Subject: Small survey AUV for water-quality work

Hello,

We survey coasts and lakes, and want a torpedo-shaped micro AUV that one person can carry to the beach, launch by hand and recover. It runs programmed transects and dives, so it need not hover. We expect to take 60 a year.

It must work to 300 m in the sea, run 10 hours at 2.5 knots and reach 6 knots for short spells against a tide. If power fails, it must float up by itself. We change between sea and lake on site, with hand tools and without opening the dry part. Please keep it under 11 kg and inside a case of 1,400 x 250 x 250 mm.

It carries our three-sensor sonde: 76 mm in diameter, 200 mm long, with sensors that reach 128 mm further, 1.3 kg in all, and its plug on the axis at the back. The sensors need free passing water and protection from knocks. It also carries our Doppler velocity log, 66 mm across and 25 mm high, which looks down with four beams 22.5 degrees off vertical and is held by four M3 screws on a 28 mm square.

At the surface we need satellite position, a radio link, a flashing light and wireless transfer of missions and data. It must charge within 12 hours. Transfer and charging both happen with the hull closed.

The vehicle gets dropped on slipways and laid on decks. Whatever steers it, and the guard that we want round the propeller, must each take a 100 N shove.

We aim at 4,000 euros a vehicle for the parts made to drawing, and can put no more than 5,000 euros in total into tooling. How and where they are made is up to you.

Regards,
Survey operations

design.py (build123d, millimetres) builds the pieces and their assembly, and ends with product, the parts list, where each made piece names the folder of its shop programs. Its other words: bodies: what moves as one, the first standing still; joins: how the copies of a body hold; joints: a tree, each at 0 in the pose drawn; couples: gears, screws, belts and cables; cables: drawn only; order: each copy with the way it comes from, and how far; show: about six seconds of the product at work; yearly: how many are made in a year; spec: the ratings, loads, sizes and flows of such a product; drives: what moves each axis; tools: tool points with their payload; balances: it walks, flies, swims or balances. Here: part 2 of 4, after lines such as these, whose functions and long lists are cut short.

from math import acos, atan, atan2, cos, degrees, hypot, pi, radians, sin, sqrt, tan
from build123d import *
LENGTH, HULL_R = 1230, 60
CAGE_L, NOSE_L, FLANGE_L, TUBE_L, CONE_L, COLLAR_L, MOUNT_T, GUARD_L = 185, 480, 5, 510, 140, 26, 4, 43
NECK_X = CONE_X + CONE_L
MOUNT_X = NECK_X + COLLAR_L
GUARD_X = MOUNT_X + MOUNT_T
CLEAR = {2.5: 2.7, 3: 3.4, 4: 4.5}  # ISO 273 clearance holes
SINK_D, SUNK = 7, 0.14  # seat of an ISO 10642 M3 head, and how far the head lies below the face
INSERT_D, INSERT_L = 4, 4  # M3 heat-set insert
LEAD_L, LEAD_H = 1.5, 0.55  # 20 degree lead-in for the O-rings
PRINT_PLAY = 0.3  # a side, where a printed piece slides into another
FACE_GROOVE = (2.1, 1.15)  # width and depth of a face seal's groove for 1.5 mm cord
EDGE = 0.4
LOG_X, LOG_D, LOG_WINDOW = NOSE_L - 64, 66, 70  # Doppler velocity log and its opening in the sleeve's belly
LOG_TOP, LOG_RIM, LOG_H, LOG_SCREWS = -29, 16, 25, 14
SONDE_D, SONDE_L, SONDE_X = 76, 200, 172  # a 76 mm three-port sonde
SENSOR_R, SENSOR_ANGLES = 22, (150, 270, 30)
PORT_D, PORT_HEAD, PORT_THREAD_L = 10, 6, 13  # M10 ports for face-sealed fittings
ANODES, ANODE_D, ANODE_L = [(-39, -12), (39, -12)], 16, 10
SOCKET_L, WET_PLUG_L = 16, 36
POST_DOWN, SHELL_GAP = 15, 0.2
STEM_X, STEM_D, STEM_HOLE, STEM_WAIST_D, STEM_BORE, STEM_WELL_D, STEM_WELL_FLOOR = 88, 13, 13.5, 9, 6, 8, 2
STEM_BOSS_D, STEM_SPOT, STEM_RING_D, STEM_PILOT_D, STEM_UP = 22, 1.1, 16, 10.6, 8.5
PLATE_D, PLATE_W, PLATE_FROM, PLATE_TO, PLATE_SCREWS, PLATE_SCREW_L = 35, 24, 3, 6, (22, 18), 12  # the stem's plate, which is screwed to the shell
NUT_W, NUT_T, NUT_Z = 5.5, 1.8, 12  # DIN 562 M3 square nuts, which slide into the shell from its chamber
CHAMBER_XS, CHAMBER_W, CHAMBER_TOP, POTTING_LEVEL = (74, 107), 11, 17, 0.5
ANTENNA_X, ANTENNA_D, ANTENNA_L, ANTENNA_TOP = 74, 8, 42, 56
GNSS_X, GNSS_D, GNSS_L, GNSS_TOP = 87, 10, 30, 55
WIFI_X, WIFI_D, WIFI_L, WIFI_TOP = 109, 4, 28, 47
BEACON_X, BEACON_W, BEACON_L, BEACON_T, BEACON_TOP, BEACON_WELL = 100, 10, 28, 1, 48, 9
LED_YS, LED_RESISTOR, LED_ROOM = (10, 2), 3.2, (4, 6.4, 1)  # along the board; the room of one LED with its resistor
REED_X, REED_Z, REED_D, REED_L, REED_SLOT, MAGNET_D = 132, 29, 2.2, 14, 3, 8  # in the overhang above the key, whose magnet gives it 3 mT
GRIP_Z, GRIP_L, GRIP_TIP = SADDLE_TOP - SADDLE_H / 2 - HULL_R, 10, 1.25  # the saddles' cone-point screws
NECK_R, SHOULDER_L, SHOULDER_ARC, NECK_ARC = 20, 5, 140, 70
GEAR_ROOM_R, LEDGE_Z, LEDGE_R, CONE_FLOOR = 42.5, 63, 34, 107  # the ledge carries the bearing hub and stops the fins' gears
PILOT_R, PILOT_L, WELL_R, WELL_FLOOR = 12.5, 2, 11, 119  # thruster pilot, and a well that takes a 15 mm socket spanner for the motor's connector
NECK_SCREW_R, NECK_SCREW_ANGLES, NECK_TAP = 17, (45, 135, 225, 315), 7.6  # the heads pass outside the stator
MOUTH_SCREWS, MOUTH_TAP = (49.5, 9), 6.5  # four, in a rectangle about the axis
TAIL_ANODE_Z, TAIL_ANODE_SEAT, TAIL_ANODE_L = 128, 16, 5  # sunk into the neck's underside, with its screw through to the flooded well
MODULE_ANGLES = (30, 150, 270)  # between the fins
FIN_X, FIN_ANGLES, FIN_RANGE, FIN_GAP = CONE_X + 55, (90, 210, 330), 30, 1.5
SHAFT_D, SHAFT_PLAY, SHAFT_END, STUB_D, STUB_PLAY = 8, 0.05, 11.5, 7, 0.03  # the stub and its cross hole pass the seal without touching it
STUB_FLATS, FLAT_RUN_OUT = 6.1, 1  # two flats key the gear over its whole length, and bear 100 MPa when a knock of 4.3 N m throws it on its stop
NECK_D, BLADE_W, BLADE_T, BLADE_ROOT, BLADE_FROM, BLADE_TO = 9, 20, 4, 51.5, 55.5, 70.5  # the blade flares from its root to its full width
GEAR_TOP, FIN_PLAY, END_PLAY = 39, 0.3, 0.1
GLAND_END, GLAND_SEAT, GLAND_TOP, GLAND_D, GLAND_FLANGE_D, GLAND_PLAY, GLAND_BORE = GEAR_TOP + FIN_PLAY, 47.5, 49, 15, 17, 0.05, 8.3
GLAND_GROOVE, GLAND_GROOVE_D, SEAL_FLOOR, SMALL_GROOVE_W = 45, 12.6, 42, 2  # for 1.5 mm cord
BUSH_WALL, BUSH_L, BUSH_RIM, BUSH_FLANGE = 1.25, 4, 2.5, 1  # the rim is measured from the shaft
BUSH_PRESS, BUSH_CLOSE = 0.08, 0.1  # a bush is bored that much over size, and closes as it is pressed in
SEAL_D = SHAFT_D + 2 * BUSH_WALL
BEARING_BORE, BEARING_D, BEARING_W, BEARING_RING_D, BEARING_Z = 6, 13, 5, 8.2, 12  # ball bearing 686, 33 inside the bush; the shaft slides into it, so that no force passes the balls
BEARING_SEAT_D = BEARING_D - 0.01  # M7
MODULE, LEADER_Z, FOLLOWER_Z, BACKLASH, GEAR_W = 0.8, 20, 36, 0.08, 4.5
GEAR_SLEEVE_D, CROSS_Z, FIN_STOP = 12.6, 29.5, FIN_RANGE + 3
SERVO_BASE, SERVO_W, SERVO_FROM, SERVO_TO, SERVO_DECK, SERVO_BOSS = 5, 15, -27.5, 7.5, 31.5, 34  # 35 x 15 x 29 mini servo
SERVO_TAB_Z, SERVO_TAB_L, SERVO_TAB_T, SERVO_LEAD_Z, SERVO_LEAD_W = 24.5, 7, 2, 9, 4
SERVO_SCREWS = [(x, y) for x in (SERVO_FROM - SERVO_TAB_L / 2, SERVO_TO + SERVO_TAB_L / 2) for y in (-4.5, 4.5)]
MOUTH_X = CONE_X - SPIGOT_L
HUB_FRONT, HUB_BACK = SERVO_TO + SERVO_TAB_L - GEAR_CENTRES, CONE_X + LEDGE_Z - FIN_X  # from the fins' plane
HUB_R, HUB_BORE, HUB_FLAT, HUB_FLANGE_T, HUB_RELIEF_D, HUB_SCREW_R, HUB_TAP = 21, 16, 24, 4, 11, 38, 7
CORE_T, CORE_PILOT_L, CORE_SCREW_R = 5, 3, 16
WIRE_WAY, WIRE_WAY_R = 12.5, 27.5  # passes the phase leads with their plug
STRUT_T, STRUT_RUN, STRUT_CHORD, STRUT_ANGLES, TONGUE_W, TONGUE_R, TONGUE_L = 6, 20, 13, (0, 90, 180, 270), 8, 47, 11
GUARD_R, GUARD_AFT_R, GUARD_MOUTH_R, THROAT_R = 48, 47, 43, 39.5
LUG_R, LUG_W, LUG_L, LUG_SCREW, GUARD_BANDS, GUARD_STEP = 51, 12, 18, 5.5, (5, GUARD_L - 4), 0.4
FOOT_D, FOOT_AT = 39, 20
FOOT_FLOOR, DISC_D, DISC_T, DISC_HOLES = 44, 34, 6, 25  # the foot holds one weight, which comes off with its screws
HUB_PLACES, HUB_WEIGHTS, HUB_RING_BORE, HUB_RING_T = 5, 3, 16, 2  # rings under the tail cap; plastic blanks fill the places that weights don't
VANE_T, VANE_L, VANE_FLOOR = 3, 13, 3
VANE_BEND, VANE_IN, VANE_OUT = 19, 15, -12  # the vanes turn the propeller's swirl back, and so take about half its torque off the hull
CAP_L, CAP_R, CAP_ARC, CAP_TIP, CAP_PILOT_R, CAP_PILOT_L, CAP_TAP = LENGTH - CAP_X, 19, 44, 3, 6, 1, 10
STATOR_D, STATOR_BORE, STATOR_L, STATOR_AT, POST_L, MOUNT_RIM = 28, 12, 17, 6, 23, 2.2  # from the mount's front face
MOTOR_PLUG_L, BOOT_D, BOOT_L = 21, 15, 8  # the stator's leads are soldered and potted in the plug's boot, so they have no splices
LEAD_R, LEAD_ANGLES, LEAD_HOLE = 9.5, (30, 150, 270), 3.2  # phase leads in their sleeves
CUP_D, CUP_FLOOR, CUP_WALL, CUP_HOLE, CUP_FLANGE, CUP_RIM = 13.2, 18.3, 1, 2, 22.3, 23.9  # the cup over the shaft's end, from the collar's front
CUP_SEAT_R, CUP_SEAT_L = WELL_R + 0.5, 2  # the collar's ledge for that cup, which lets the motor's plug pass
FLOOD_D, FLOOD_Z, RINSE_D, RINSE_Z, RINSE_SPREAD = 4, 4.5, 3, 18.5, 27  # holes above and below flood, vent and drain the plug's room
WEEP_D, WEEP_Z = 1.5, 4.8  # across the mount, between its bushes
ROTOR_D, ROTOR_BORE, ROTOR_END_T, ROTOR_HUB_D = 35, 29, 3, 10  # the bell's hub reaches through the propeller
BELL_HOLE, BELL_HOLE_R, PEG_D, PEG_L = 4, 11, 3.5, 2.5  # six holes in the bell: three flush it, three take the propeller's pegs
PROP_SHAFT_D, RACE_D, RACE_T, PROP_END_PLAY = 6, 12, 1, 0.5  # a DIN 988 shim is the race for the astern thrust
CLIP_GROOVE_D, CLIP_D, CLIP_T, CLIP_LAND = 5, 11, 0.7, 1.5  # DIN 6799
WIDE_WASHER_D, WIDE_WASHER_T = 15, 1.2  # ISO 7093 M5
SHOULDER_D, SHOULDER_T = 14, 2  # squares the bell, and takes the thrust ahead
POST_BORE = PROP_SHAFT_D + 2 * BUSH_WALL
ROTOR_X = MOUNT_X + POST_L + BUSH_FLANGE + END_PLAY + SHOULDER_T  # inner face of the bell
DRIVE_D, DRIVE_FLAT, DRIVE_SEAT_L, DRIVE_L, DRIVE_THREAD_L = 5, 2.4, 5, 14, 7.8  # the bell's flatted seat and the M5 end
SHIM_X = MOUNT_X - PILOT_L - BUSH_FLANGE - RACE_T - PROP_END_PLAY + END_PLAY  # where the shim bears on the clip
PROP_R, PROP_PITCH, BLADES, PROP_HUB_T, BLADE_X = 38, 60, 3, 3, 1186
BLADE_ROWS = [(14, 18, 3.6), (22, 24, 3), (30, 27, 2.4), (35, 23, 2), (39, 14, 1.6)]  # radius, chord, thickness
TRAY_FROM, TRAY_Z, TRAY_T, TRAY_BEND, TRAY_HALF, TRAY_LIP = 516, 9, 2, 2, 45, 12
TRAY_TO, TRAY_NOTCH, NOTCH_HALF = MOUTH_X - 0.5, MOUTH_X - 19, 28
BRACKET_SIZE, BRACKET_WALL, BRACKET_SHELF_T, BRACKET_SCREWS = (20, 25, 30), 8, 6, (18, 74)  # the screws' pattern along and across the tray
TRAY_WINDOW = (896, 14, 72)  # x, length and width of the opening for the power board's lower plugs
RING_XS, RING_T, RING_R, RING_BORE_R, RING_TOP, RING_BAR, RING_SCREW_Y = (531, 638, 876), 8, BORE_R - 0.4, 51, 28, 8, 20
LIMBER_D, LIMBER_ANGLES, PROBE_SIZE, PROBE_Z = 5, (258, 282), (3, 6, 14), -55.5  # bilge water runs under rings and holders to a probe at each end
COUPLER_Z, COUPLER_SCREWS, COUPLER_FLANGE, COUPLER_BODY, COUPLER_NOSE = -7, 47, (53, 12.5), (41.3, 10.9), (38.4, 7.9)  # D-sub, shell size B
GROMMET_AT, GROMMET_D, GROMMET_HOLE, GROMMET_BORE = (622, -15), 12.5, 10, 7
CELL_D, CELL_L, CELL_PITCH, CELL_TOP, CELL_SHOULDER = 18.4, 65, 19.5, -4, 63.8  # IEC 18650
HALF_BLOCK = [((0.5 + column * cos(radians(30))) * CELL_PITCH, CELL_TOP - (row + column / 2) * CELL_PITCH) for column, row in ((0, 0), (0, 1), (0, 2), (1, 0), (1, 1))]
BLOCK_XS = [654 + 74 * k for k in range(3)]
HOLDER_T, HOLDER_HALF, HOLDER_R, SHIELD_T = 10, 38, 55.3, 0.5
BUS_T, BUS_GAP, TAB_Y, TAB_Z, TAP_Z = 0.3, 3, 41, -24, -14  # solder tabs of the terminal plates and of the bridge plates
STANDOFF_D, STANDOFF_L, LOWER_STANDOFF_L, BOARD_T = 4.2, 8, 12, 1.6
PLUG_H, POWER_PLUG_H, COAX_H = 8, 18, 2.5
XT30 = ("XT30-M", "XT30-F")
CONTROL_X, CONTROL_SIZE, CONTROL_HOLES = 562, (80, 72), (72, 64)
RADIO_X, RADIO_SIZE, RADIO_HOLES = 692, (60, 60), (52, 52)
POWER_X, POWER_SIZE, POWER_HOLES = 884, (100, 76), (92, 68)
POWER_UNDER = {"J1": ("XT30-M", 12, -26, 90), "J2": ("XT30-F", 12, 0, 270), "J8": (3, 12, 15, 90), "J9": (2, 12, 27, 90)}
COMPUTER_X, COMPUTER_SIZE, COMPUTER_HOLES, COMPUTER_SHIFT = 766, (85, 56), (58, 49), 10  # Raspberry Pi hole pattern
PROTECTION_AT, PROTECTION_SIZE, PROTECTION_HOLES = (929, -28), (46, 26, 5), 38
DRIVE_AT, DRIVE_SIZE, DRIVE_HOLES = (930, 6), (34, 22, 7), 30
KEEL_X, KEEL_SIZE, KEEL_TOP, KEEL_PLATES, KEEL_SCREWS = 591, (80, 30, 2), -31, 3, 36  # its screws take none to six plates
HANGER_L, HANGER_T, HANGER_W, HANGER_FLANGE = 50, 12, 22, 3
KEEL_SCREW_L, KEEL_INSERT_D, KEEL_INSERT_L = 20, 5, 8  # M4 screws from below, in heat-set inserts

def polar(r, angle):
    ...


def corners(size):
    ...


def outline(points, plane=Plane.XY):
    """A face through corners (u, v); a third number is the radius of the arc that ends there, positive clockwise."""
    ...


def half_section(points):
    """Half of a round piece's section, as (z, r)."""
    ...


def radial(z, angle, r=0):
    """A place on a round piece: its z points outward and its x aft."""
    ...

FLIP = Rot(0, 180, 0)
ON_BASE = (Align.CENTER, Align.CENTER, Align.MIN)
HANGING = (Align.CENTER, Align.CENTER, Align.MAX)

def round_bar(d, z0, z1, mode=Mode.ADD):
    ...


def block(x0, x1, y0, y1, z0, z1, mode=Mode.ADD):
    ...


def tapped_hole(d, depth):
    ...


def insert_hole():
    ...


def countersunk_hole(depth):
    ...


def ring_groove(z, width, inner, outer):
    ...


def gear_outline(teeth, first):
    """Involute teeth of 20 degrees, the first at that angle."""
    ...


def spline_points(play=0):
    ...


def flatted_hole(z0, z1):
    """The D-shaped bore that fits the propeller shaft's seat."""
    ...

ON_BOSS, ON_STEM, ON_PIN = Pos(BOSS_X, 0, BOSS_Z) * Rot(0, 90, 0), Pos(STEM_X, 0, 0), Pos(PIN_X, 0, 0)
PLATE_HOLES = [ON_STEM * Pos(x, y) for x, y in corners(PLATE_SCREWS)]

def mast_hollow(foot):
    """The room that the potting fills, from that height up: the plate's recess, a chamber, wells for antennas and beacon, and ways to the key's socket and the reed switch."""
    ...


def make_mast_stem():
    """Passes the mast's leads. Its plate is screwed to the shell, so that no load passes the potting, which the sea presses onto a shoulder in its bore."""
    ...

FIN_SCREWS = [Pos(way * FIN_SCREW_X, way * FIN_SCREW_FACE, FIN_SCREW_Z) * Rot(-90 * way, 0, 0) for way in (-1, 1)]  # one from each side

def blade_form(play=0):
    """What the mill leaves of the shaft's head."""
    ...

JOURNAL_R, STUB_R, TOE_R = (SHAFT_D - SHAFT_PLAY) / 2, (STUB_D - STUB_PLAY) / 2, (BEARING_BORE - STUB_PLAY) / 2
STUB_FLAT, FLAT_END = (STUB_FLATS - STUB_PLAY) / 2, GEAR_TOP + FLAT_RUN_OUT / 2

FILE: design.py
GEAR_FOOT, GEAR_BOTTOM, COLLAR_Z = BEARING_Z + BEARING_W, GEAR_TOP - GEAR_W, GLAND_TOP + BUSH_FLANGE + FIN_PLAY
FIN_SHAFT = [(SHAFT_END, TOE_R - 0.4), (SHAFT_END + 0.5, TOE_R), (GEAR_FOOT, TOE_R), (GEAR_FOOT, STUB_R),
             (GEAR_TOP, STUB_R), (GEAR_TOP + LEAD_L, JOURNAL_R), (COLLAR_Z, JOURNAL_R), (COLLAR_Z, NECK_D / 2),
             (BLADE_ROOT, NECK_D / 2), (BLADE_FROM, BLADE_W / 2), (BLADE_TO - 0.5, BLADE_W / 2), (BLADE_TO, BLADE_W / 2 - 0.5)]


def cross_screw(r):
    """Where the screw that keeps the shaft in its gear meets a radius r, on the side toward the tail's mouth."""
    return Pos(-r, 0, CROSS_Z) * Rot(0, -90, 0)


def make_fin_shaft():
    """Runs in the bush and in a ball bearing, which takes the sea's push from its shoulder; the gear drives it by its flats, and its blade carries the fin."""
    head, clear = blade_form(), STUB_FLAT + FLAT_RUN_OUT
    flat = [(GEAR_FOOT, clear), (GEAR_FOOT, STUB_FLAT), (FLAT_END - FLAT_RUN_OUT, STUB_FLAT), (FLAT_END, clear, -FLAT_RUN_OUT)]
    with BuildPart() as part:
        revolve(half_section([(SHAFT_END, 0), *FIN_SHAFT, (BLADE_TO, 0)]), Axis.Z)
        add(head, mode=Mode.INTERSECT)
        for angle in (0, 180):
            extrude(outline(flat, Plane.ZX.rotated((0, 0, angle))), STUB_D, both=True, mode=Mode.SUBTRACT)
        with Locations(*FIN_SCREWS, cross_screw(STUB_R)):
            Hole(1.5, SHAFT_D)
    return part.part


GLAND_R = (GLAND_D - GLAND_PLAY) / 2
GLAND_OUTSIDE = [(GLAND_END, GLAND_R - 0.4), (GLAND_END + 1, GLAND_R), (GLAND_SEAT, GLAND_R), (GLAND_SEAT, GLAND_FLANGE_D / 2), (GLAND_TOP, GLAND_FLANGE_D / 2)]
GLAND_INSIDE = [(GLAND_TOP, SEAL_D / 2 + 0.3), (GLAND_TOP - 0.8, SEAL_D / 2), (SEAL_FLOOR, SEAL_D / 2), (SEAL_FLOOR, GLAND_BORE / 2)]


def make_fin_gland():
    """Holds seal and bush, and stands clear of the shaft; set in retaining compound, it stays in the hull when a fin comes off."""
    with BuildPart() as part:
        revolve(half_section([(GLAND_END, GLAND_BORE / 2), *GLAND_OUTSIDE, *GLAND_INSIDE]), Axis.Z)
        revolve(ring_groove(GLAND_GROOVE - SMALL_GROOVE_W / 2, SMALL_GROOVE_W, GLAND_GROOVE_D / 2, 8), Axis.Z, mode=Mode.SUBTRACT)
    return part.part


def bush_outside(shaft):
    seat, rim = shaft / 2 + BUSH_WALL + BUSH_PRESS / 2, shaft / 2 + BUSH_RIM
    return [(-BUSH_L, seat - 0.3), (0.6 - BUSH_L, seat), (0, seat), (0, rim), (BUSH_FLANGE, rim)]


def bush(shaft):
    """Its flange is trapped under the shaft's shoulder, so it cannot creep out of its seat."""
    bore = (shaft + BUSH_CLOSE) / 2
    with BuildPart() as part:
        revolve(half_section([(-BUSH_L, bore), *bush_outside(shaft), (BUSH_FLANGE, bore)]), Axis.Z)
    return part.part


def make_fin_bush():
    return bush(SHAFT_D)


def make_flanged_bush():
    """Two carry the propeller shaft, with the sea as their lubricant."""
    return bush(PROP_SHAFT_D)


def make_leader_gear():
    """Goes on the spline with the servo at its middle and a gap straight aft, where the follower's middle tooth enters."""
    with BuildPart() as part:
        extrude(gear_outline(LEADER_Z, 180 / LEADER_Z), GEAR_W)
        extrude(outline(spline_points()), GEAR_W, mode=Mode.SUBTRACT)
    return part.part


def stop_face(along):
    """A point of the follower's edge that lies on the cone's ledge at the stop."""
    return tuple(a + b for a, b in zip(polar(HUB_BACK, FIN_STOP), polar(along, FIN_STOP + 90)))


_HALF_BACK = [stop_face(15), stop_face(9.5), (GEAR_SLEEVE_D / 2 + 0.2, 3)]
FOLLOWER_BACK = _HALF_BACK + [(x, -y) for x, y in _HALF_BACK[::-1]]
GEAR_SLEEVE = [(GEAR_FOOT, BEARING_RING_D / 2), (GEAR_FOOT + 0.5, BEARING_RING_D / 2), (GEAR_FOOT + 0.5, GEAR_SLEEVE_D / 2 - 0.3), (GEAR_FOOT + 0.8, GEAR_SLEEVE_D / 2), (GEAR_BOTTOM, GEAR_SLEEVE_D / 2)]


def make_follower_gear():
    """Toothed on its forward half; its back stops on the cone's ledge 3 degrees past the fin's range, and its top meets the gland if the fin is pulled."""
    with BuildPart() as part:
        extrude(Pos(0, 0, GEAR_BOTTOM) * gear_outline(FOLLOWER_Z, 0), GEAR_W)
        extrude(outline([*FOLLOWER_BACK, (20, -20), (20, 20)], Plane.XY.offset(GEAR_BOTTOM)), GEAR_W, dir=(0, 0, 1), mode=Mode.SUBTRACT)
        revolve(half_section([(GEAR_FOOT, 0), *GEAR_SLEEVE, (GEAR_BOTTOM, 0)]), Axis.Z)
        with BuildSketch(Plane.XY.offset(GEAR_FOOT)):
            Circle(STUB_D / 2)
            Rectangle(STUB_FLATS, GEAR_SLEEVE_D, mode=Mode.INTERSECT)
        extrude(amount=GEAR_TOP - GEAR_FOOT, mode=Mode.SUBTRACT)
        with Locations((0, 0, GEAR_TOP)):
            Cone(STUB_D / 2 - 0.7, STUB_D / 2 + 0.3, 1, align=HANGING, mode=Mode.SUBTRACT)
        with Locations(cross_screw(GEAR_SLEEVE_D / 2)):
            countersunk_hole(GEAR_SLEEVE_D + 1)
    return part.part


HUB_RIM = GEAR_ROOM_R - 0.05
HUB_OUTSIDE = [(HUB_FRONT, HUB_R - EDGE), (HUB_FRONT + EDGE, HUB_R), (HUB_BACK - HUB_FLANGE_T, HUB_R), (HUB_BACK - HUB_FLANGE_T, HUB_RIM), (HUB_BACK - 0.6, HUB_RIM), (HUB_BACK, HUB_RIM - 0.6)]
HUB_SCREWS = [Pos(*polar(HUB_SCREW_R, angle), HUB_BACK - HUB_FLANGE_T) * FLIP for angle in MODULE_ANGLES]
CORE_SCREWS = [Pos(*polar(CORE_SCREW_R, angle)) * FLIP for angle in MODULE_ANGLES]


def make_bearing_hub():
    """Holds the inner bearings of all three fins, whose thrusts cancel in it, and carries the servo core; z = 0 is the fins' plane."""
    with BuildPart() as part:
        revolve(half_section([(HUB_FRONT, HUB_BORE / 2), *HUB_OUTSIDE, (HUB_BACK, HUB_BORE / 2)]), Axis.Z)
        with Locations(*[radial(0, angle) for angle in FIN_ANGLES]):
            block(HUB_FRONT, HUB_BACK, -HULL_R, HULL_R, HUB_FLAT, HULL_R, Mode.SUBTRACT)
            round_bar(BEARING_SEAT_D, BEARING_Z, HUB_FLAT, Mode.SUBTRACT)
            round_bar(HUB_RELIEF_D, HUB_BORE / 4, BEARING_Z, Mode.SUBTRACT)
        with Locations((0, -WIRE_WAY_R)):
            Hole(WIRE_WAY / 2)
        with Locations(*HUB_SCREWS):
            countersunk_hole(HUB_FLANGE_T + 1)
        with Locations(*[Pos(0, 0, HUB_FRONT) * at for at in CORE_SCREWS]):
            tapped_hole(3, HUB_TAP)
    return part.part


def make_servo_core():
    """Three pockets for the servos, each with an open slot for its lead, on a base that a pilot centres on the bearing hub."""
    output = -SERVO_TO - SERVO_TAB_L
    with BuildPart() as part:
        with Locations(*[radial(0, angle) for angle in FIN_ANGLES]):
            block(output + SERVO_FROM - SERVO_TAB_L, 0, -SERVO_W / 2 - 2.5, SERVO_W / 2 + 2.5, 0, SERVO_TAB_Z)
        round_bar(2 * HUB_R, -CORE_T, 0)
        revolve(half_section([(0, 0), (0, HUB_BORE / 2 - 0.1), (CORE_PILOT_L - 0.6, HUB_BORE / 2 - 0.1), (CORE_PILOT_L, HUB_BORE / 2 - 0.7), (CORE_PILOT_L, 0)]), Axis.Z)
        with Locations(*[radial(output, angle) for angle in FIN_ANGLES]):
            block(SERVO_FROM - 0.2, SERVO_TO + 0.2, -SERVO_W / 2 - 0.2, SERVO_W / 2 + 0.2, 0, SERVO_DECK, Mode.SUBTRACT)
            block(SERVO_FROM - 10, SERVO_FROM, -SERVO_LEAD_W / 2, SERVO_LEAD_W / 2, SERVO_LEAD_Z - 3, SERVO_DECK, Mode.SUBTRACT)
            with Locations(*[(x, y, SERVO_TAB_Z) for x, y in SERVO_SCREWS]):
                Hole(0.85, 7)
        with Locations(*[Pos(0, 0, -CORE_T) * at for at in CORE_SCREWS]):
            CounterSinkHole(CLEAR[3] / 2, SINK_D / 2, CORE_T + 1, counter_sink_angle=90)
    return part.part


# ================================================================ thruster
TONGUE_TOPS = (TONGUE_R, TONGUE_R, TONGUE_R, FOOT_FLOOR - 0.3)  # the lowest passes over the weight in the foot


def make_strut_collar():
    """Stands between neck and motor mount; four struts reach out to the guard's lugs. It is open right through, and draws off over the motor's plug."""
    guard, bore, seat = GUARD_X - NECK_X, PILOT_R + 0.1, CUP_FLANGE - END_PLAY
    root = guard - STRUT_RUN - 2
    with BuildPart() as part:
        revolve(half_section([(0, PILOT_R + 0.5), (0, NECK_R), (COLLAR_L, NECK_R), (COLLAR_L, PILOT_R + 0.5), (COLLAR_L - EDGE, bore),
                              (seat, bore), (seat, CUP_SEAT_R), (seat - CUP_SEAT_L / 2, CUP_SEAT_R), (seat - CUP_SEAT_L, bore), (EDGE, bore)]), Axis.Z)
        for angle in (90, 270):
            with Locations(radial(FLOOD_Z, angle)):
                round_bar(FLOOD_D, WELL_R, NECK_R + 1, Mode.SUBTRACT)
            with Locations(*[radial(RINSE_Z, angle + way * RINSE_SPREAD) for way in (-1, 1)]):
                round_bar(RINSE_D, WELL_R, NECK_R + 1, Mode.SUBTRACT)
        for angle, top in zip(STRUT_ANGLES, TONGUE_TOPS):
            plane = Plane.ZX.rotated((0, 0, angle))
            with BuildPart():
                extrude(outline([(root, NECK_R - 3), (guard + 1, 41), (guard + TONGUE_L - 1, 41), (root + STRUT_CHORD, NECK_R - 3)], plane), STRUT_T / 2, both=True)
                fillet(edges().filter_by(lambda e: e.length > 25), 2.2)
            extrude(outline([(guard, 40), (guard, top), (guard + TONGUE_L - 0.8, top), (guard + TONGUE_L, top - 0.8), (guard + TONGUE_L, 40)], plane), TONGUE_W / 2, both=True)
        with Locations(*[radial(guard + LUG_SCREW, angle, TONGUE_R) for angle in STRUT_ANGLES[:3]]):
            insert_hole()
        with Locations(*[polar(NECK_SCREW_R, angle) for angle in NECK_SCREW_ANGLES]):
            Hole(CLEAR[3] / 2)
    return part.part


def make_shaft_cup():
    """Keeps the leads from the shaft's end. They lie in open slots of its flange, which the collar shuts in against the mount; its floor stands over 3 behind the plug, too far to pinch one."""
    bore, outer, front, flange = CUP_D / 2, CUP_D / 2 + CUP_WALL, CUP_FLOOR - CUP_WALL, PILOT_R - 0.1
    with BuildPart() as part:
        revolve(half_section([(front, 0), (front, outer - CUP_WALL), (CUP_FLOOR, outer, CUP_WALL), (CUP_FLANGE, outer), (CUP_FLANGE, flange), (CUP_RIM, flange), (CUP_RIM, bore), (CUP_FLOOR, bore), (CUP_FLOOR, 0)]), Axis.Z)
        with BuildSketch(Plane.XY.offset(CUP_FLANGE)):
            with PolarLocations(PILOT_R, len(LEAD_ANGLES), start_angle=LEAD_ANGLES[0]):
                SlotCenterToCenter(2 * (PILOT_R - LEAD_R), LEAD_HOLE + 0.4)
        extrude(amount=CUP_RIM - CUP_FLANGE, mode=Mode.SUBTRACT)
        with Locations(*[radial((CUP_FLOOR + CUP_FLANGE) / 2, angle) for angle in range(LEAD_ANGLES[0], 360, 60)]):  # water for the front bush
            round_bar(CUP_HOLE, bore - 1, outer + 1, Mode.SUBTRACT)
    return part.part


POST_R_OUT = STATOR_BORE / 2 - 0.03
MOUNT_AFT = [(POST_L, POST_R_OUT - 0.3), (POST_L - 0.3, POST_R_OUT), (STATOR_AT, POST_R_OUT), (STATOR_AT, 7), (MOUNT_T, 7), (MOUNT_T, PILOT_R), (MOUNT_RIM, PILOT_R),
             (MOUNT_RIM, NECK_R), (0, NECK_R)]
WEEP = radial(WEEP_Z, 90, 7)
MOUNT_FRONT = [(-PILOT_L, PILOT_R - 0.05 - EDGE), (EDGE - PILOT_L, PILOT_R - 0.05), (0, PILOT_R - 0.05)]


def make_motor_mount():
    """Carries the stator on its post and the shaft's two bushes in it."""
    with BuildPart() as part:
        revolve(half_section([(-PILOT_L, POST_BORE / 2), *MOUNT_FRONT, *MOUNT_AFT[::-1], (POST_L, POST_BORE / 2)]), Axis.Z)
        with Locations(*[polar(NECK_SCREW_R, angle) for angle in NECK_SCREW_ANGLES]):
            Hole(CLEAR[3] / 2)
        with Locations(*[polar(LEAD_R, angle) for angle in LEAD_ANGLES]):
            Hole(LEAD_HOLE / 2)
        with Locations(WEEP):
            round_bar(WEEP_D, -14.5, 0.5, Mode.SUBTRACT)
    return part.part


PROP_JOURNAL_R, BELL_SEAT_R = (PROP_SHAFT_D - SHAFT_PLAY) / 2, (PROP_SHAFT_D - STUB_PLAY) / 2
CLIP_Z = SHIM_X - CLIP_T - ROTOR_X
SHAFT_FRONT = [(CLIP_Z - CLIP_LAND, PROP_JOURNAL_R - 0.3), (CLIP_Z - CLIP_LAND + 0.3, PROP_JOURNAL_R), (-SHOULDER_T, PROP_JOURNAL_R), (-SHOULDER_T, SHOULDER_D / 2)]
SHAFT_AFT = [(DRIVE_L, DRIVE_D / 2 - 0.6), (DRIVE_L - 0.6, DRIVE_D / 2), (DRIVE_SEAT_L, DRIVE_D / 2), (DRIVE_SEAT_L - 0.4, BELL_SEAT_R), (0, BELL_SEAT_R), (0, SHOULDER_D / 2)]


def make_propeller_shaft():
    """The nut clamps the bell's hub to its shoulder, metal on metal, and its flat keys the bell; z = 0 bears on the bell."""
    with BuildPart() as part:
        revolve(half_section([(SHAFT_FRONT[0][0], 0), *SHAFT_FRONT, *SHAFT_AFT[::-1], (DRIVE_L, 0)]), Axis.Z)
        revolve(ring_groove(CLIP_Z, CLIP_T + 0.05, CLIP_GROOVE_D / 2, PROP_SHAFT_D), Axis.Z, mode=Mode.SUBTRACT)
        block(DRIVE_FLAT, DRIVE_D, -DRIVE_D, DRIVE_D, 0, DRIVE_L, Mode.SUBTRACT)
    return part.part


def blade_section(r, chord, thick):
    plane = Plane(radial(BLADE_X - ROTOR_X - ROTOR_END_T, 0, r))
    with BuildSketch(plane) as sketch:
        Ellipse(chord / 2, thick / 2, rotation=degrees(atan(PROP_PITCH / (2 * pi * r))) - 90)
    return sketch.sketch

def make_propeller():
    """Right-handed. Its hub is a cup over the motor's bell, which drives it by three pegs; a wide washer keeps it on; z = 0 bears on the bell."""
    skirt = GUARD_X + 1 - ROTOR_X - ROTOR_END_T
    with BuildPart() as blade:
        loft([blade_section(*row) for row in BLADE_ROWS])
        Cylinder(PROP_R, 60, mode=Mode.INTERSECT)
    with BuildPart() as part:
        revolve(half_section([(skirt, 0), (skirt, NECK_R), (PROP_HUB_T - 1, NECK_R), (PROP_HUB_T, NECK_R - 1), (PROP_HUB_T, 0)]), Axis.Z)
        with PolarLocations(0, BLADES, start_angle=20):
            add(blade.part)
        revolve(half_section([(skirt, 0), (skirt, ROTOR_D / 2 + 0.8), (skirt + 0.6, ROTOR_D / 2 + PRINT_PLAY), (0, ROTOR_D / 2 + PRINT_PLAY), (0, 0)]), Axis.Z, mode=Mode.SUBTRACT)
        Hole(ROTOR_HUB_D / 2 + 0.15)
        with PolarLocations(BELL_HOLE_R, 3):  # flushing holes
            Hole(BELL_HOLE / 2)
        with PolarLocations(BELL_HOLE_R, 3, start_angle=60):
            round_bar(PEG_D, -PEG_L, 0)
    return part.part


HUB_POCKET_Z = GUARD_L - HUB_PLACES * HUB_RING_T - PRINT_PLAY


def make_guard_ring():
    """A nozzle with three screw lugs and a round foot; four cambered vanes hold the cap's hub, which has a pocket for trim rings."""
    hub, bore = GUARD_L - VANE_L, HUB_RING_BORE / 2 - PRINT_PLAY - 1.5
    with BuildPart() as part:
        revolve(half_section([(0, GUARD_MOUTH_R), (0, GUARD_R - 1), (0.5, GUARD_R - GUARD_STEP), (GUARD_BANDS[0], GUARD_R - GUARD_STEP), (GUARD_BANDS[0], GUARD_R), (LUG_L, GUARD_R), (LUG_L, GUARD_R - GUARD_STEP),
                              (GUARD_BANDS[1], GUARD_AFT_R), (GUARD_BANDS[1], GUARD_AFT_R - GUARD_STEP), (GUARD_L, GUARD_AFT_R - 0.5), (GUARD_L, GUARD_AFT_R - 3),
                              (28, THROAT_R), (14, THROAT_R), (1, GUARD_MOUTH_R - 0.8, 40)]), Axis.Z)
        for angle in STRUT_ANGLES[:3]:
            extrude(outline([(0, 45), (0, LUG_R), (LUG_L - 5, LUG_R), (LUG_L + 0.5, GUARD_R - 1), (LUG_L + 0.5, 45)], Plane.ZX.rotated((0, 0, angle))), LUG_W / 2, both=True)
        with Locations(radial(FOOT_AT, 270)):
            round_bar(FOOT_D, GUARD_MOUTH_R, LUG_R)
            round_bar(DISC_D + 2 * PRINT_PLAY, FOOT_FLOOR, LUG_R, Mode.SUBTRACT)
            with GridLocations(0, DISC_HOLES, 1, 2):
                round_bar(INSERT_D, FOOT_FLOOR - INSERT_L - 0.7, FOOT_FLOOR, Mode.SUBTRACT)
        with BuildSketch(*[Plane(radial(hub + 7, angle + 45, CAP_R - 1.5)) for angle in STRUT_ANGLES]):
            SlotArc(Edge.make_circle(VANE_BEND, Plane((0, -VANE_BEND, 0)), 90 + VANE_OUT, 90 + VANE_IN), VANE_T)
        extrude(amount=GUARD_AFT_R - CAP_R - 0.5)
        revolve(half_section([(hub + 0.7, bore), (hub + 0.7, WIDE_WASHER_D / 2 + 1.5), (hub, WIDE_WASHER_D / 2 + 2.2), (hub, NECK_R), (GUARD_L, CAP_R), (GUARD_L, CAP_PILOT_R + 0.15), (GUARD_L - CAP_PILOT_L, CAP_PILOT_R + 0.15),
                              (GUARD_L - CAP_PILOT_L, CLEAR[4] / 2), (GUARD_L - VANE_FLOOR, CLEAR[4] / 2), (GUARD_L - VANE_FLOOR, bore)]), Axis.Z)
        revolve(ring_groove(HUB_POCKET_Z, VANE_L, HUB_RING_BORE / 2 - PRINT_PLAY, DISC_D / 2 + PRINT_PLAY), Axis.Z, mode=Mode.SUBTRACT)
        with GridLocations(0, DISC_D - 2, 1, 2):  # flood and drain the pocket
            round_bar(2, hub, HUB_POCKET_Z, Mode.SUBTRACT)
        for angle, top in zip(STRUT_ANGLES, (*TONGUE_TOPS[:3], FOOT_FLOOR)):
            with Locations(radial(0, angle)):
                block(-1, TONGUE_L, -TONGUE_W / 2 - 0.2, TONGUE_W / 2 + 0.2, 30, top + 0.05, Mode.SUBTRACT)
        with Locations(*[radial(LUG_SCREW, angle, LUG_R) for angle in STRUT_ANGLES[:3]]):
            countersunk_hole(6)
    return part.part


DISC_SCREWS = [Pos(0, way * DISC_HOLES / 2, DISC_T) for way in (-1, 1)]


def make_tail_weight():
    with BuildPart() as part:
        round_bar(DISC_D, 0, DISC_T)
        with Locations(*DISC_SCREWS):
            countersunk_hole(DISC_T + 1)
    return part.part


def make_hub_weight():
    return make_ring(HUB_RING_BORE, DISC_D, 0, HUB_RING_T)


def make_hub_blank():
    """Weighs nothing in water."""
    return make_ring(HUB_RING_BORE, DISC_D, 0, HUB_RING_T)


CAP_SKIN = [(CAP_L, 0), (CAP_L - 0.9, 2.1, -CAP_TIP), (0, CAP_R, -CAP_ARC)]
CAP_BASE = [(-CAP_PILOT_L, CAP_PILOT_R - 0.3), (0.3 - CAP_PILOT_L, CAP_PILOT_R), (0, CAP_PILOT_R)]


def make_tail_cap():
    with BuildPart() as part:
        revolve(half_section([*CAP_SKIN, *CAP_BASE[::-1], (-CAP_PILOT_L, 0)]), Axis.Z)
        with Locations(Pos(0, 0, -CAP_PILOT_L) * FLIP):
            tapped_hole(4, CAP_TAP)
    return part.part


# ================================================================ chassis, battery and boards
def board_holes(x, pattern):
    return [(x + dx, dy) for dx, dy in corners(pattern)]


UPPER_STANDOFFS = board_holes(CONTROL_X, CONTROL_HOLES) + board_holes(RADIO_X, RADIO_HOLES) + board_holes(POWER_X, POWER_HOLES)
COMPUTER_STANDOFFS = board_holes(COMPUTER_X, COMPUTER_HOLES)
LOWER_STANDOFFS = [(PROTECTION_AT[0] + way * PROTECTION_HOLES / 2, PROTECTION_AT[1]) for way in (-1, 1)]
DRIVE_SCREWS = [(DRIVE_AT[0] + 12, DRIVE_AT[1] + way * DRIVE_HOLES / 2) for way in (-1, 1)]
HOLDER_XS = [x + dx for x in BLOCK_XS for dx in (0, CELL_L - HOLDER_T)]
HOLDER_SCREWS = [(x + HOLDER_T / 2, way * CELL_PITCH) for x in HOLDER_XS for way in (-1, 1)]
RING_SCREWS = [(x + RING_T / 2, way * RING_SCREW_Y) for x in RING_XS for way in (-1, 1)]
BRACKET_X = MOUTH_X - BRACKET_SIZE[2] / 2
SHELF_SCREWS = board_holes(BRACKET_X, BRACKET_SCREWS)
HANGER_SCREWS = [(KEEL_X + way * KEEL_SCREWS / 2, 0) for way in (-1, 1)]
CUT_HOLES = [(at, CLEAR[3]) for at in HOLDER_SCREWS + RING_SCREWS + HANGER_SCREWS + DRIVE_SCREWS] + [(GROMMET_AT, GROMMET_HOLE)]
DRILLED_HOLES = [(at, STANDOFF_D) for at in UPPER_STANDOFFS + COMPUTER_STANDOFFS + LOWER_STANDOFFS] + [(at, CLEAR[3]) for at in SHELF_SCREWS]
TRAY_FLAT_HALF = TRAY_HALF - TRAY_T - TRAY_BEND


def tray_plan(lip):
    """The corners of the tray's right half, with its lip reaching out to y = lip."""
    return [(TRAY_FROM, lip), (TRAY_TO, lip), (TRAY_TO, NOTCH_HALF), (TRAY_NOTCH + 4, NOTCH_HALF), (TRAY_NOTCH, NOTCH_HALF - 4)]


def make_tray():
    """A channel that carries battery and boards; its lips run on over the brackets, so that it stands out from the tail alone when the tube is off."""
    outer = TRAY_BEND + TRAY_T
    lip = [(TRAY_FLAT_HALF, 0), (TRAY_HALF, outer, -outer), (TRAY_HALF, TRAY_LIP), (TRAY_HALF - TRAY_T, TRAY_LIP), (TRAY_HALF - TRAY_T, outer), (TRAY_FLAT_HALF, TRAY_T, TRAY_BEND)]
    with BuildPart() as part:
        extrude(outline([(TRAY_FROM, 0), *tray_plan(TRAY_FLAT_HALF), (TRAY_NOTCH, 0)]), TRAY_T, dir=(0, 0, 1))
        extrude(outline(lip, Plane.YZ.offset(TRAY_FROM)), TRAY_TO - TRAY_FROM, dir=(1, 0, 0))
        mirror(about=Plane.XZ)
        with BuildSketch():
            with Locations((TRAY_WINDOW[0], 0)):
                RectangleRounded(*TRAY_WINDOW[1:], 3)
            for at, d in CUT_HOLES + DRILLED_HOLES:
                with Locations(at):
                    Circle(d / 2)
        extrude(amount=TRAY_T, mode=Mode.SUBTRACT)
    return part.part


BRACKET_OUT = MOUTH_SCREWS[0] + BRACKET_WALL / 2
BRACKET_HOLES = [Pos(MOUTH_SCREWS[0], way * MOUTH_SCREWS[1], -BRACKET_SIZE[2] / 2) * FLIP for way in (-1, 1)]
SHELF_HOLES = [Pos(BRACKET_SCREWS[1] / 2, TRAY_Z, way * BRACKET_SCREWS[0] / 2) * Rot(-90, 0, 0) for way in (-1, 1)]


def make_tray_bracket():
    """Two bolt to the tail's mouth, one turned end for end; they carry the tray and lead the drive's heat into the tail."""
    width, height, length = BRACKET_SIZE
    with BuildPart() as part:
        block(BRACKET_OUT - BRACKET_WALL, BRACKET_OUT, -height / 2, height / 2, -length / 2, length / 2)
        block(BRACKET_OUT - width, BRACKET_OUT - BRACKET_WALL, TRAY_Z - BRACKET_SHELF_T, TRAY_Z, -length / 2, length / 2)
        with Locations(*BRACKET_HOLES):
            Hole(CLEAR[3] / 2)
        with Locations(*SHELF_HOLES):
            Hole(1.5)
    return part.part


def make_support_ring():
    """Centres the tray in the tube, and is open on top for the mast's saddles; the first carries the mast's socket, the first and the last a leak probe."""
    with BuildPart() as part:
        revolve(half_section([(0, RING_BORE_R), (0, RING_R - 1), (1.5, RING_R), (RING_T - 1.5, RING_R), (RING_T, RING_R - 1), (RING_T, RING_BORE_R)]), Axis.Z)
        block(-RING_BORE_R - 1, RING_BORE_R + 1, TRAY_Z - RING_BAR, TRAY_Z, 0, RING_T)
        block(-16, 16, -RING_BORE_R - 0.5, PROBE_Z + PROBE_SIZE[2] - 1, 0, RING_T)
        with Locations(*[polar(RING_R, angle) for angle in LIMBER_ANGLES]):
            Hole(LIMBER_D / 2)
        with Locations((0, COUPLER_Z)):
            Box(COUPLER_FLANGE[0] + 5, 2 * (TRAY_Z - RING_BAR - COUPLER_Z + 1), RING_T, align=ON_BASE)
            Box(COUPLER_BODY[0] + 0.5, COUPLER_BODY[1] + 0.5, RING_T, align=ON_BASE, mode=Mode.SUBTRACT)
            with GridLocations(COUPLER_SCREWS, 0, 2, 1):
                Hole(CLEAR[3] / 2)
        block(-TRAY_HALF - 0.3, TRAY_HALF + 0.3, TRAY_Z, HULL_R, 0, RING_T, Mode.SUBTRACT)
        block(-HULL_R, HULL_R, RING_TOP, HULL_R, 0, RING_T, Mode.SUBTRACT)
        with Locations(*[Pos(way * RING_SCREW_Y, TRAY_Z, RING_T / 2) * Rot(-90, 0, 0) for way in (-1, 1)]):
            insert_hole()
    return part.part


def make_keel_weight():
    """One plate of the stack that hangs between the first two rings, a ring away from the battery."""
    with BuildPart() as part:
        with BuildSketch():
            RectangleRounded(*KEEL_SIZE[:2], 2)
            with GridLocations(KEEL_SCREWS, 0, 2, 1):
                Circle(CLEAR[4] / 2, mode=Mode.SUBTRACT)
        extrude(amount=KEEL_SIZE[2])
    return part.part


def make_keel_hanger():
    """Stays screwed to the tray; two screws from below draw the keel's plates up against its inserts, so that one key changes them with the boards in place."""
    height = TRAY_Z - KEEL_TOP
    with BuildPart() as part:
        Box(HANGER_L, HANGER_T, height, align=ON_BASE)
        with Locations((0, 0, 0), (0, 0, height - HANGER_FLANGE)):
            Box(HANGER_L, HANGER_W, HANGER_FLANGE, align=ON_BASE)
        with GridLocations(KEEL_SCREWS, 0, 2, 1):
            round_bar(KEEL_INSERT_D, 0, KEEL_INSERT_L + 1.5, Mode.SUBTRACT)
            round_bar(CLEAR[4], 0, KEEL_SCREW_L + 2, Mode.SUBTRACT)
            with Locations((0, 0, height)):
                insert_hole()
    return part.part


def both_sides(half):
    return half + [(-x, y) for x, y in half[::-1]]


def block_plan(r, top):
    """The outline of a block of cells, which follows the hull's bore."""
    with BuildSketch() as plan:
        Circle(r)
        with Locations((0, top)):
            Rectangle(2 * HOLDER_HALF, 2 * HULL_R, align=(Align.CENTER, Align.MAX), mode=Mode.INTERSECT)
    return plan.sketch


def make_cell_holder():
    """A comb that hangs under the tray and nests ten cells as low as the hull allows."""
    with BuildPart() as part:
        extrude(block_plan(HOLDER_R, TRAY_Z), HOLDER_T)
        with Locations(*both_sides(HALF_BLOCK)):
            Hole(CELL_D / 2 + 0.15)
        with Locations((0, -HOLDER_R)):
            Hole(LIMBER_D / 2)
        with Locations(*[Pos(way * CELL_PITCH, TRAY_Z, HOLDER_T / 2) * Rot(-90, 0, 0) for way in (-1, 1)]):
            insert_hole()
    return part.part


def make_pack_shield():
    """Fish paper over the plates at each end of a block; only the solder tabs stand out, and they are sleeved with their leads."""
    with BuildPart() as part:
        extrude(block_plan(HOLDER_R - 1, TRAY_Z - 2), SHIELD_T)
    return part.part


def bus_plate(points):
    with BuildPart() as part:
        with BuildSketch() as plan:
            Polygon(*points, align=None)
            fillet(plan.vertices(), 1.5)
        extrude(amount=BUS_T, dir=(0, 0, 1))
    return part.part


BUS_TOP, BUS_SIDE, BUS_FOOT = 2, 32, -48


def bus_edge(tab=None):
    """One side of a plate from the top down, with a solder tab at that height."""
    ear = [(BUS_SIDE, tab + 3.5), (TAB_Y + 2.5, tab + 3.5), (TAB_Y + 2.5, tab - 3.5), (BUS_SIDE, tab - 3.5)] if tab else []
    return [(16, BUS_TOP), (BUS_SIDE, -6), *ear, (BUS_SIDE, -39), (16, BUS_FOOT)]


def make_bridge_plate():
    """Joins a block's two groups of five cells in series, and has a tab for its balance lead."""
    return bus_plate([(-x, y) for x, y in bus_edge(TAP_Z)] + bus_edge()[::-1])


def make_terminal_plate():
    """Joins five cells in parallel and ends in a solder tab."""
    return bus_plate([(BUS_GAP, BUS_TOP), *bus_edge(TAB_Z), (BUS_GAP, BUS_FOOT)][::-1])


BOARD_CORNER, BOARD_HOLE = 3, 3.2
XT30_PITCH, XT30_HOLE = 5, 1.8


def bare_board(size, holes, pins=()):
    with BuildPart() as part:
        with BuildSketch():
            RectangleRounded(*size, BOARD_CORNER)
            with Locations(*corners(holes)):
                Circle(BOARD_HOLE / 2, mode=Mode.SUBTRACT)
            for pin in pins:
                with Locations(pin):
                    Circle(XT30_HOLE / 2, mode=Mode.SUBTRACT)
        extrude(amount=BOARD_T)
    return part.part


def make_control_board():
    """Microcontroller, inertial unit and compass, as far from the motor as the hull allows."""
    return bare_board(CONTROL_SIZE, CONTROL_HOLES)


def make_radio_board():
    """UHF transceiver, satellite receiver and the beacon's switch."""
    return bare_board(RADIO_SIZE, RADIO_HOLES)


def make_power_board():
    """A fuse and a keyed switch each for the drives and for the electronics, charge inlet, and the 5 V and 6 V converters."""
    return bare_board(POWER_SIZE, POWER_HOLES, [(x, y + way * XT30_PITCH / 2) for ways, x, y, _ in POWER_UNDER.values() if ways in XT30 for way in (-1, 1)])


def make_beacon_board():
    """Flashing LEDs, upright in the mast."""
    with BuildPart() as part:
        Box(BEACON_W, BEACON_L, BEACON_T, align=ON_BASE)
    return part.part


# ================================================================ standard parts
def hexagon(across, z0, z1, mode=Mode.ADD):
    with BuildSketch(Plane.XY.offset(z0)) as sketch:
        RegularPolygon(across / 2, 6, major_radius=False)
    extrude(sketch.sketch, z1 - z0, mode=mode)


def screw(d, length, head, key, top):
    """head: the head's outline as (z, r), from the shank to the top face."""
    with BuildPart() as part:
        revolve(half_section([(-length, 0), (-length, 0.38 * d), (0.12 * d - length, d / 2), *head, (top, 0)]), Axis.Z)
        hexagon(key, top - 0.35 * d, top, Mode.SUBTRACT)
    return part.part


def make_countersunk_screw(length):
    return screw(3, length, [(-1.86, 1.5), (0, 3.36)], 2, 0)


def make_button_screw(d, length):
    r, high = 0.95 * d, 0.55 * d
    return screw(d, length, [(0, d / 2), (0, r), (0.08 * d, r), (high, 0.4 * d, 1.1 * d)], {2.5: 1.5, 3: 2, 4: 2.5}[d], high)


def make_cap_screw(d, length):
    r = {3: 2.75, 4: 3.5}[d]
    return screw(d, length, [(0, d / 2), (0, r), (0.9 * d, r), (d, r - 0.1 * d)], {3: 2.5, 4: 3}[d], d)


def make_cone_screw():
    """ISO 4027 M5; z = 0 is its point."""
    with BuildPart() as part:
        revolve(half_section([(0, 0), (0, GRIP_TIP / 2), (2.5 - GRIP_TIP / 2, 2.5), (GRIP_L, 2.5), (GRIP_L, 0)]), Axis.Z)
        hexagon(2.5, GRIP_L - 3, GRIP_L, Mode.SUBTRACT)
    return part.part


def make_round(d, length, edge):
    """A dowel or magnet."""
    with BuildPart() as part:
        round_bar(d, 0, length)
        chamfer(edges().filter_by(GeomType.CIRCLE), edge)
    return part.part


def make_servo_screw():
    with BuildPart() as part:
        revolve(half_section([(-6.5, 0), (-6.5, 0.2), (-4.7, 1.1), (0, 1.1), (0, 2.1), (1, 2.1), (1.8, 1.4), (1.8, 0)]), Axis.Z)
    return part.part


def make_nut(d, across, high, collar=0):
    with BuildPart() as part:
        hexagon(across, 0, high)
        if collar:
            round_bar(0.9 * across, high, high + collar)
        Hole(d / 2)
    return part.part


def make_square_nut():
    with BuildPart() as part:
        Box(NUT_W, NUT_W, NUT_T, align=ON_BASE)
        Hole(1.5)
    return part.part


def make_ring(bore, outside, z0, z1):
    with BuildPart() as part:
        round_bar(outside, z0, z1)
        Hole(bore / 2)
    return part.part


def make_clip():
    """DIN 6799, open toward +x."""
    with BuildPart() as part:
        round_bar(CLIP_D, 0, CLIP_T)
        Hole(CLIP_GROOVE_D / 2)
        block(0, CLIP_D, -0.42 * CLIP_GROOVE_D, 0.42 * CLIP_GROOVE_D, 0, CLIP_T, Mode.SUBTRACT)
    return part.part


def make_o_ring(bore, cord):
    with BuildPart() as part:
        Torus((bore + cord) / 2, cord / 2)
    return part.part


def make_tail_anode():
    with BuildPart() as part:
        round_bar(ANODE_D, 0, TAIL_ANODE_L)
        with Locations((0, 0, TAIL_ANODE_L)):
            countersunk_hole(TAIL_ANODE_L + 1)
    return part.part


def make_cell():
    with BuildPart() as part:
        round_bar(CELL_D, 0, CELL_SHOULDER)
        round_bar(6.6, 0, CELL_L)
    return part.part


# ================================================================ bought units
def make_servo_case():
    with BuildPart() as part:
        block(SERVO_FROM, SERVO_TO, -SERVO_W / 2, SERVO_W / 2, SERVO_BASE, SERVO_DECK)
        fillet(edges().filter_by(Axis.Z), 1.5)
        block(SERVO_FROM - SERVO_TAB_L, SERVO_TO + SERVO_TAB_L, -7, 7, SERVO_TAB_Z, SERVO_TAB_Z + SERVO_TAB_T)
        round_bar(13, SERVO_DECK, SERVO_BOSS)
        round_bar(8.1, SERVO_BOSS - 5, SERVO_BOSS, Mode.SUBTRACT)
        with Locations(*SERVO_SCREWS):
            Hole(1.2)
    return part.part


def make_servo_output():
    with BuildPart() as part:
        round_bar(8, SERVO_BOSS - 5, GEAR_TOP - GEAR_W)
        extrude(outline(spline_points(0.04), Plane.XY.offset(GEAR_TOP - GEAR_W)), GEAR_W - 0.2)
        round_bar(3, GEAR_TOP - 7, GEAR_TOP, Mode.SUBTRACT)
    return part.part


def make_stator():
    return make_ring(STATOR_BORE, STATOR_D, 0, STATOR_L)


def make_rotor():
    """A bell with coated magnets; z = 0 is its inner face."""
    with BuildPart() as part:
        round_bar(ROTOR_D, MOUNT_X + STATOR_AT - ROTOR_X, ROTOR_END_T)
        round_bar(ROTOR_BORE, MOUNT_X + STATOR_AT - ROTOR_X, 0, Mode.SUBTRACT)
        round_bar(ROTOR_HUB_D, ROTOR_END_T, ROTOR_END_T + PROP_HUB_T)
        flatted_hole(0, ROTOR_END_T + PROP_HUB_T)
        with PolarLocations(BELL_HOLE_R, 6):
            Hole(BELL_HOLE / 2)
    return part.part


PORT_RING_Z = 0.55


def fitting(top=()):
    """An M10 hull fitting with a face seal under its head; top: what stands on the head, as (z, r)."""
    with BuildPart() as part:
        round_bar(17.5, 0, 2)
        hexagon(15, 2, PORT_HEAD)
        round_bar(PORT_D, -PORT_THREAD_L, 0)
        revolve(ring_groove(0, FACE_GROOVE[1], 5.5, 5.5 + FACE_GROOVE[0]), Axis.Z, mode=Mode.SUBTRACT)
        if top:
            revolve(half_section([(PORT_HEAD, 0), *[(PORT_HEAD + z, r) for z, r in top], (PORT_HEAD + top[-1][0], 0)]), Axis.Z)
    return part.part


def make_wet_socket():
    return fitting([(0, 7.3), (SOCKET_L - 1, 7.3), (SOCKET_L, 6.5)])


def make_depth_sensor():
    return fitting([(0, 6), (3, 6), (4, 5)])


def make_vacuum_plug():
    return fitting([(0, 4), (1, 4), (1, 7), (7, 7), (8, 6)])


def make_motor_plug():
    """Pushes onto its socket in the neck's well; the fingers turn its locking sleeve by a rim behind the well, and the leads leave its boot sideways."""
    end = MOTOR_PLUG_L + BOOT_L
    with BuildPart() as part:
        revolve(half_section([(0, 7.3), (0, 8.5), (0.5, 9), (MOTOR_PLUG_L - 3, 9), (MOTOR_PLUG_L - 3, WELL_R), (MOTOR_PLUG_L, WELL_R),
                              (MOTOR_PLUG_L, BOOT_D / 2), (end - 1, BOOT_D / 2), (end, BOOT_D / 2 - 1), (end, 0), (SOCKET_L, 0), (SOCKET_L, 7.3)]), Axis.Z)
    return part.part


def wet_plug(boot):
    """A locking sleeve that goes over a wet socket, and its moulded back, as (z, r)."""
    with BuildPart() as part:
        revolve(half_section([(0, 7.3), (0, 8.5), (0.5, 9), (SOCKET_L + 2, 9), *boot, (boot[-1][0], 0), (SOCKET_L, 0), (SOCKET_L, 7.3)]), Axis.Z)
        with PolarLocations(9.4, 12):
            round_bar(1.6, 3, SOCKET_L + 3, Mode.SUBTRACT)
    return part.part


def make_wet_plug():
    return wet_plug([(SOCKET_L + 3, 7), (SOCKET_L + 8, 6), (WET_PLUG_L - PORT_HEAD, 3.5)])


def make_start_key():
    """Blanks the charging socket; the magnet lies on its dry side."""
    body = wet_plug([(SOCKET_L + 4, 7), (SOCKET_L + 12, 6.5), (SOCKET_L + 14, 5)])
    with BuildPart() as part:
        add(body)
        round_bar(MAGNET_D + 0.1, SOCKET_L, SOCKET_L + MAGNET_D + 0.5, Mode.SUBTRACT)
    return part.part


def make_sonde():
    with BuildPart() as part:
        round_bar(SONDE_D, 0, SONDE_L)
        chamfer(edges().filter_by(GeomType.CIRCLE), 1.5)
        with Locations(*[polar(SENSOR_R, angle) for angle in SENSOR_ANGLES]):
            round_bar(12, 0, 10, Mode.SUBTRACT)
        round_bar(16.2, SONDE_L - 10, SONDE_L, Mode.SUBTRACT)
    return part.part


def make_sonde_plug():
    """A single pin with contact bands on the sonde's axis, so that the sonde docks at any turn; z = 0 is the cup's floor."""
    with BuildPart() as part:
        revolve(half_section([(-10, 0), (-10, 7), (-9, 8), (12, 8), (12, 10), (15, 10), (24, 3.5), (24, 0)]), Axis.Z)
    return part.part


def probe(profile):
    """A sonde sensor, pointing along z from the sonde's face, on a plug of 12 mm."""
    with BuildPart() as part:
        revolve(half_section([(-10, 0), (-10, 6), (0, 6), *profile, (profile[-1][0], 0)]), Axis.Z)
    return part.part


SLEEVE_H, SECOND_SLEEVE = 22, 54


def make_conductivity_sensor():
    return probe([(0, 8), (SECOND_SLEEVE + SLEEVE_H, 8), (SECOND_SLEEVE + SLEEVE_H, 7), (103, 7), (104, 3), (112, 2)])


def make_oxygen_sensor():
    return probe([(0, 8), (SLEEVE_H + 2, 8), (SLEEVE_H + 6, 9.5), (126, 9.5), (128, 8)])


def make_turbidity_sensor():
    return probe([(0, 8), (SLEEVE_H + 2, 8), (SLEEVE_H + 6, 11), (78, 11), (80, 9)])


def make_locking_sleeve():
    with BuildPart() as part:
        round_bar(23, 0, SLEEVE_H)
        chamfer(edges().filter_by(GeomType.CIRCLE), 1.2)
        Hole(8)
    return part.part


def make_velocity_log():
    """Four transducers lean 22.5 degrees from the vertical; z = 0 is its mounting face."""
    with BuildPart() as part:
        revolve(half_section([(0, 0), (0, LOG_D / 2), (-LOG_RIM, LOG_D / 2), (-LOG_H, LOG_D / 2 - (LOG_H - LOG_RIM) / tan(radians(22.5))), (-LOG_H, 0)]), Axis.Z)
        round_bar(10, 0, 8)
        with Locations(*[Rot(0, 0, angle) * Pos(21.5, 0, -20.8) * Rot(0, 157.5, 0) for angle in (45, 135, 225, 315)]):
            round_bar(19, -0.6, 3, Mode.SUBTRACT)
        with Locations(*corners((2 * LOG_SCREWS, 2 * LOG_SCREWS))):
            Hole(1.5, 6)
    return part.part


def make_antenna():
    with BuildPart() as part:
        round_bar(3.5, 0, ANTENNA_L)
        round_bar(ANTENNA_D, ANTENNA_L - 8, ANTENNA_L)
        with Locations(*[(0, 0, z) for z in range(2, ANTENNA_L - 10, 4)]):
            round_bar(6.5, 0, 1.5)
    return part.part


ANTENNA_AT, GNSS_AT, WIFI_AT = Pos(ANTENNA_X, 0, ANTENNA_TOP - ANTENNA_L), Pos(GNSS_X, 0, GNSS_TOP - GNSS_L), Pos(WIFI_X, 0, WIFI_TOP - WIFI_L)
BEACON_AT, REED_AT = Pos(BEACON_X, BEACON_T / 2, BEACON_TOP - BEACON_L / 2) * Rot(90, 0, 0), Pos(REED_X, 0, REED_Z) * Rot(0, 90, 0)


def make_satellite_antenna():
    return make_round(GNSS_D, GNSS_L, 0.5)


def make_wlan_antenna():
    return make_round(WIFI_D, WIFI_L, 0.5)


def make_reed_switch():
    return make_round(REED_D, REED_L, 0.4)


STEM_SCREWS = [hole * Pos(0, 0, PLATE_FROM) * FLIP for hole in PLATE_HOLES]


def make_mast_potting():
    """Poured under vacuum with the mast upside down; it buries the stem's plate and screws, and fills its bore."""
    hollow = mast_hollow(POTTING_LEVEL)
    cast_in = [ON_STEM * make_mast_stem(), ANTENNA_AT * make_antenna(), GNSS_AT * make_satellite_antenna(), WIFI_AT * make_wlan_antenna(), BEACON_AT * make_beacon_board(), REED_AT * make_reed_switch()]
    with BuildPart() as part:
        add(hollow)
        with Locations(ON_STEM):
            round_bar(STEM_BORE, 3 - POST_DOWN, STEM_UP)
        with Locations(*STEM_SCREWS):
            round_bar(CLEAR[3], PLATE_FROM - PLATE_TO, 0, Mode.SUBTRACT)
            round_bar(5.7, 0, 1.65, Mode.SUBTRACT)
        add(cast_in, mode=Mode.SUBTRACT)
        with Locations(*[BEACON_AT * Pos(0, y - LED_RESISTOR / 2 + 0.3, BEACON_T / 2) for y in LED_YS]):
            Box(*LED_ROOM[:2], BEACON_T + 2 * LED_ROOM[2], mode=Mode.SUBTRACT)
    return part.part


def make_computer():
    length, width = COMPUTER_SIZE
    end = COMPUTER_SHIFT + length / 2
    with BuildPart() as part:
        with BuildSketch():
            with Locations((COMPUTER_SHIFT, 0)):
                RectangleRounded(length, width, 3)
            with Locations(*corners(COMPUTER_HOLES)):
                Circle(CLEAR[2.5] / 2, mode=Mode.SUBTRACT)
        extrude(amount=BOARD_T)
        with GridLocations(0, 18, 1, 3):
            block(end - 17, end + 2, -7, 7, BOARD_T, BOARD_T + 14)
        block(-25.4, 25.4, 22, 27, BOARD_T, BOARD_T + PLUG_H)
        block(-11, 4, -3, 12, BOARD_T, BOARD_T + 6)
        block(8, 18, -3, 12, BOARD_T, BOARD_T + 1.2)
        block(-26, -15, 7, 19, BOARD_T, BOARD_T + 1.6)
    return part.part


def make_protection_board():
    length, width, high = PROTECTION_SIZE
    with BuildPart() as part:
        Box(length, width, BOARD_T, align=HANGING)
        Box(length - 18, width - 2, high, align=HANGING)
        with GridLocations(PROTECTION_HOLES, 0, 2, 1):
            Hole(BOARD_HOLE / 2)
    return part.part


def make_motor_drive():
    with BuildPart() as part:
        Box(*DRIVE_SIZE, align=HANGING)
        with Locations((DRIVE_SCREWS[0][0] - DRIVE_AT[0], 0)):
            Box(8, DRIVE_HOLES + 8, 5, align=HANGING)
            with GridLocations(0, DRIVE_HOLES, 1, 2):
                Hole(1.5)
    return part.part
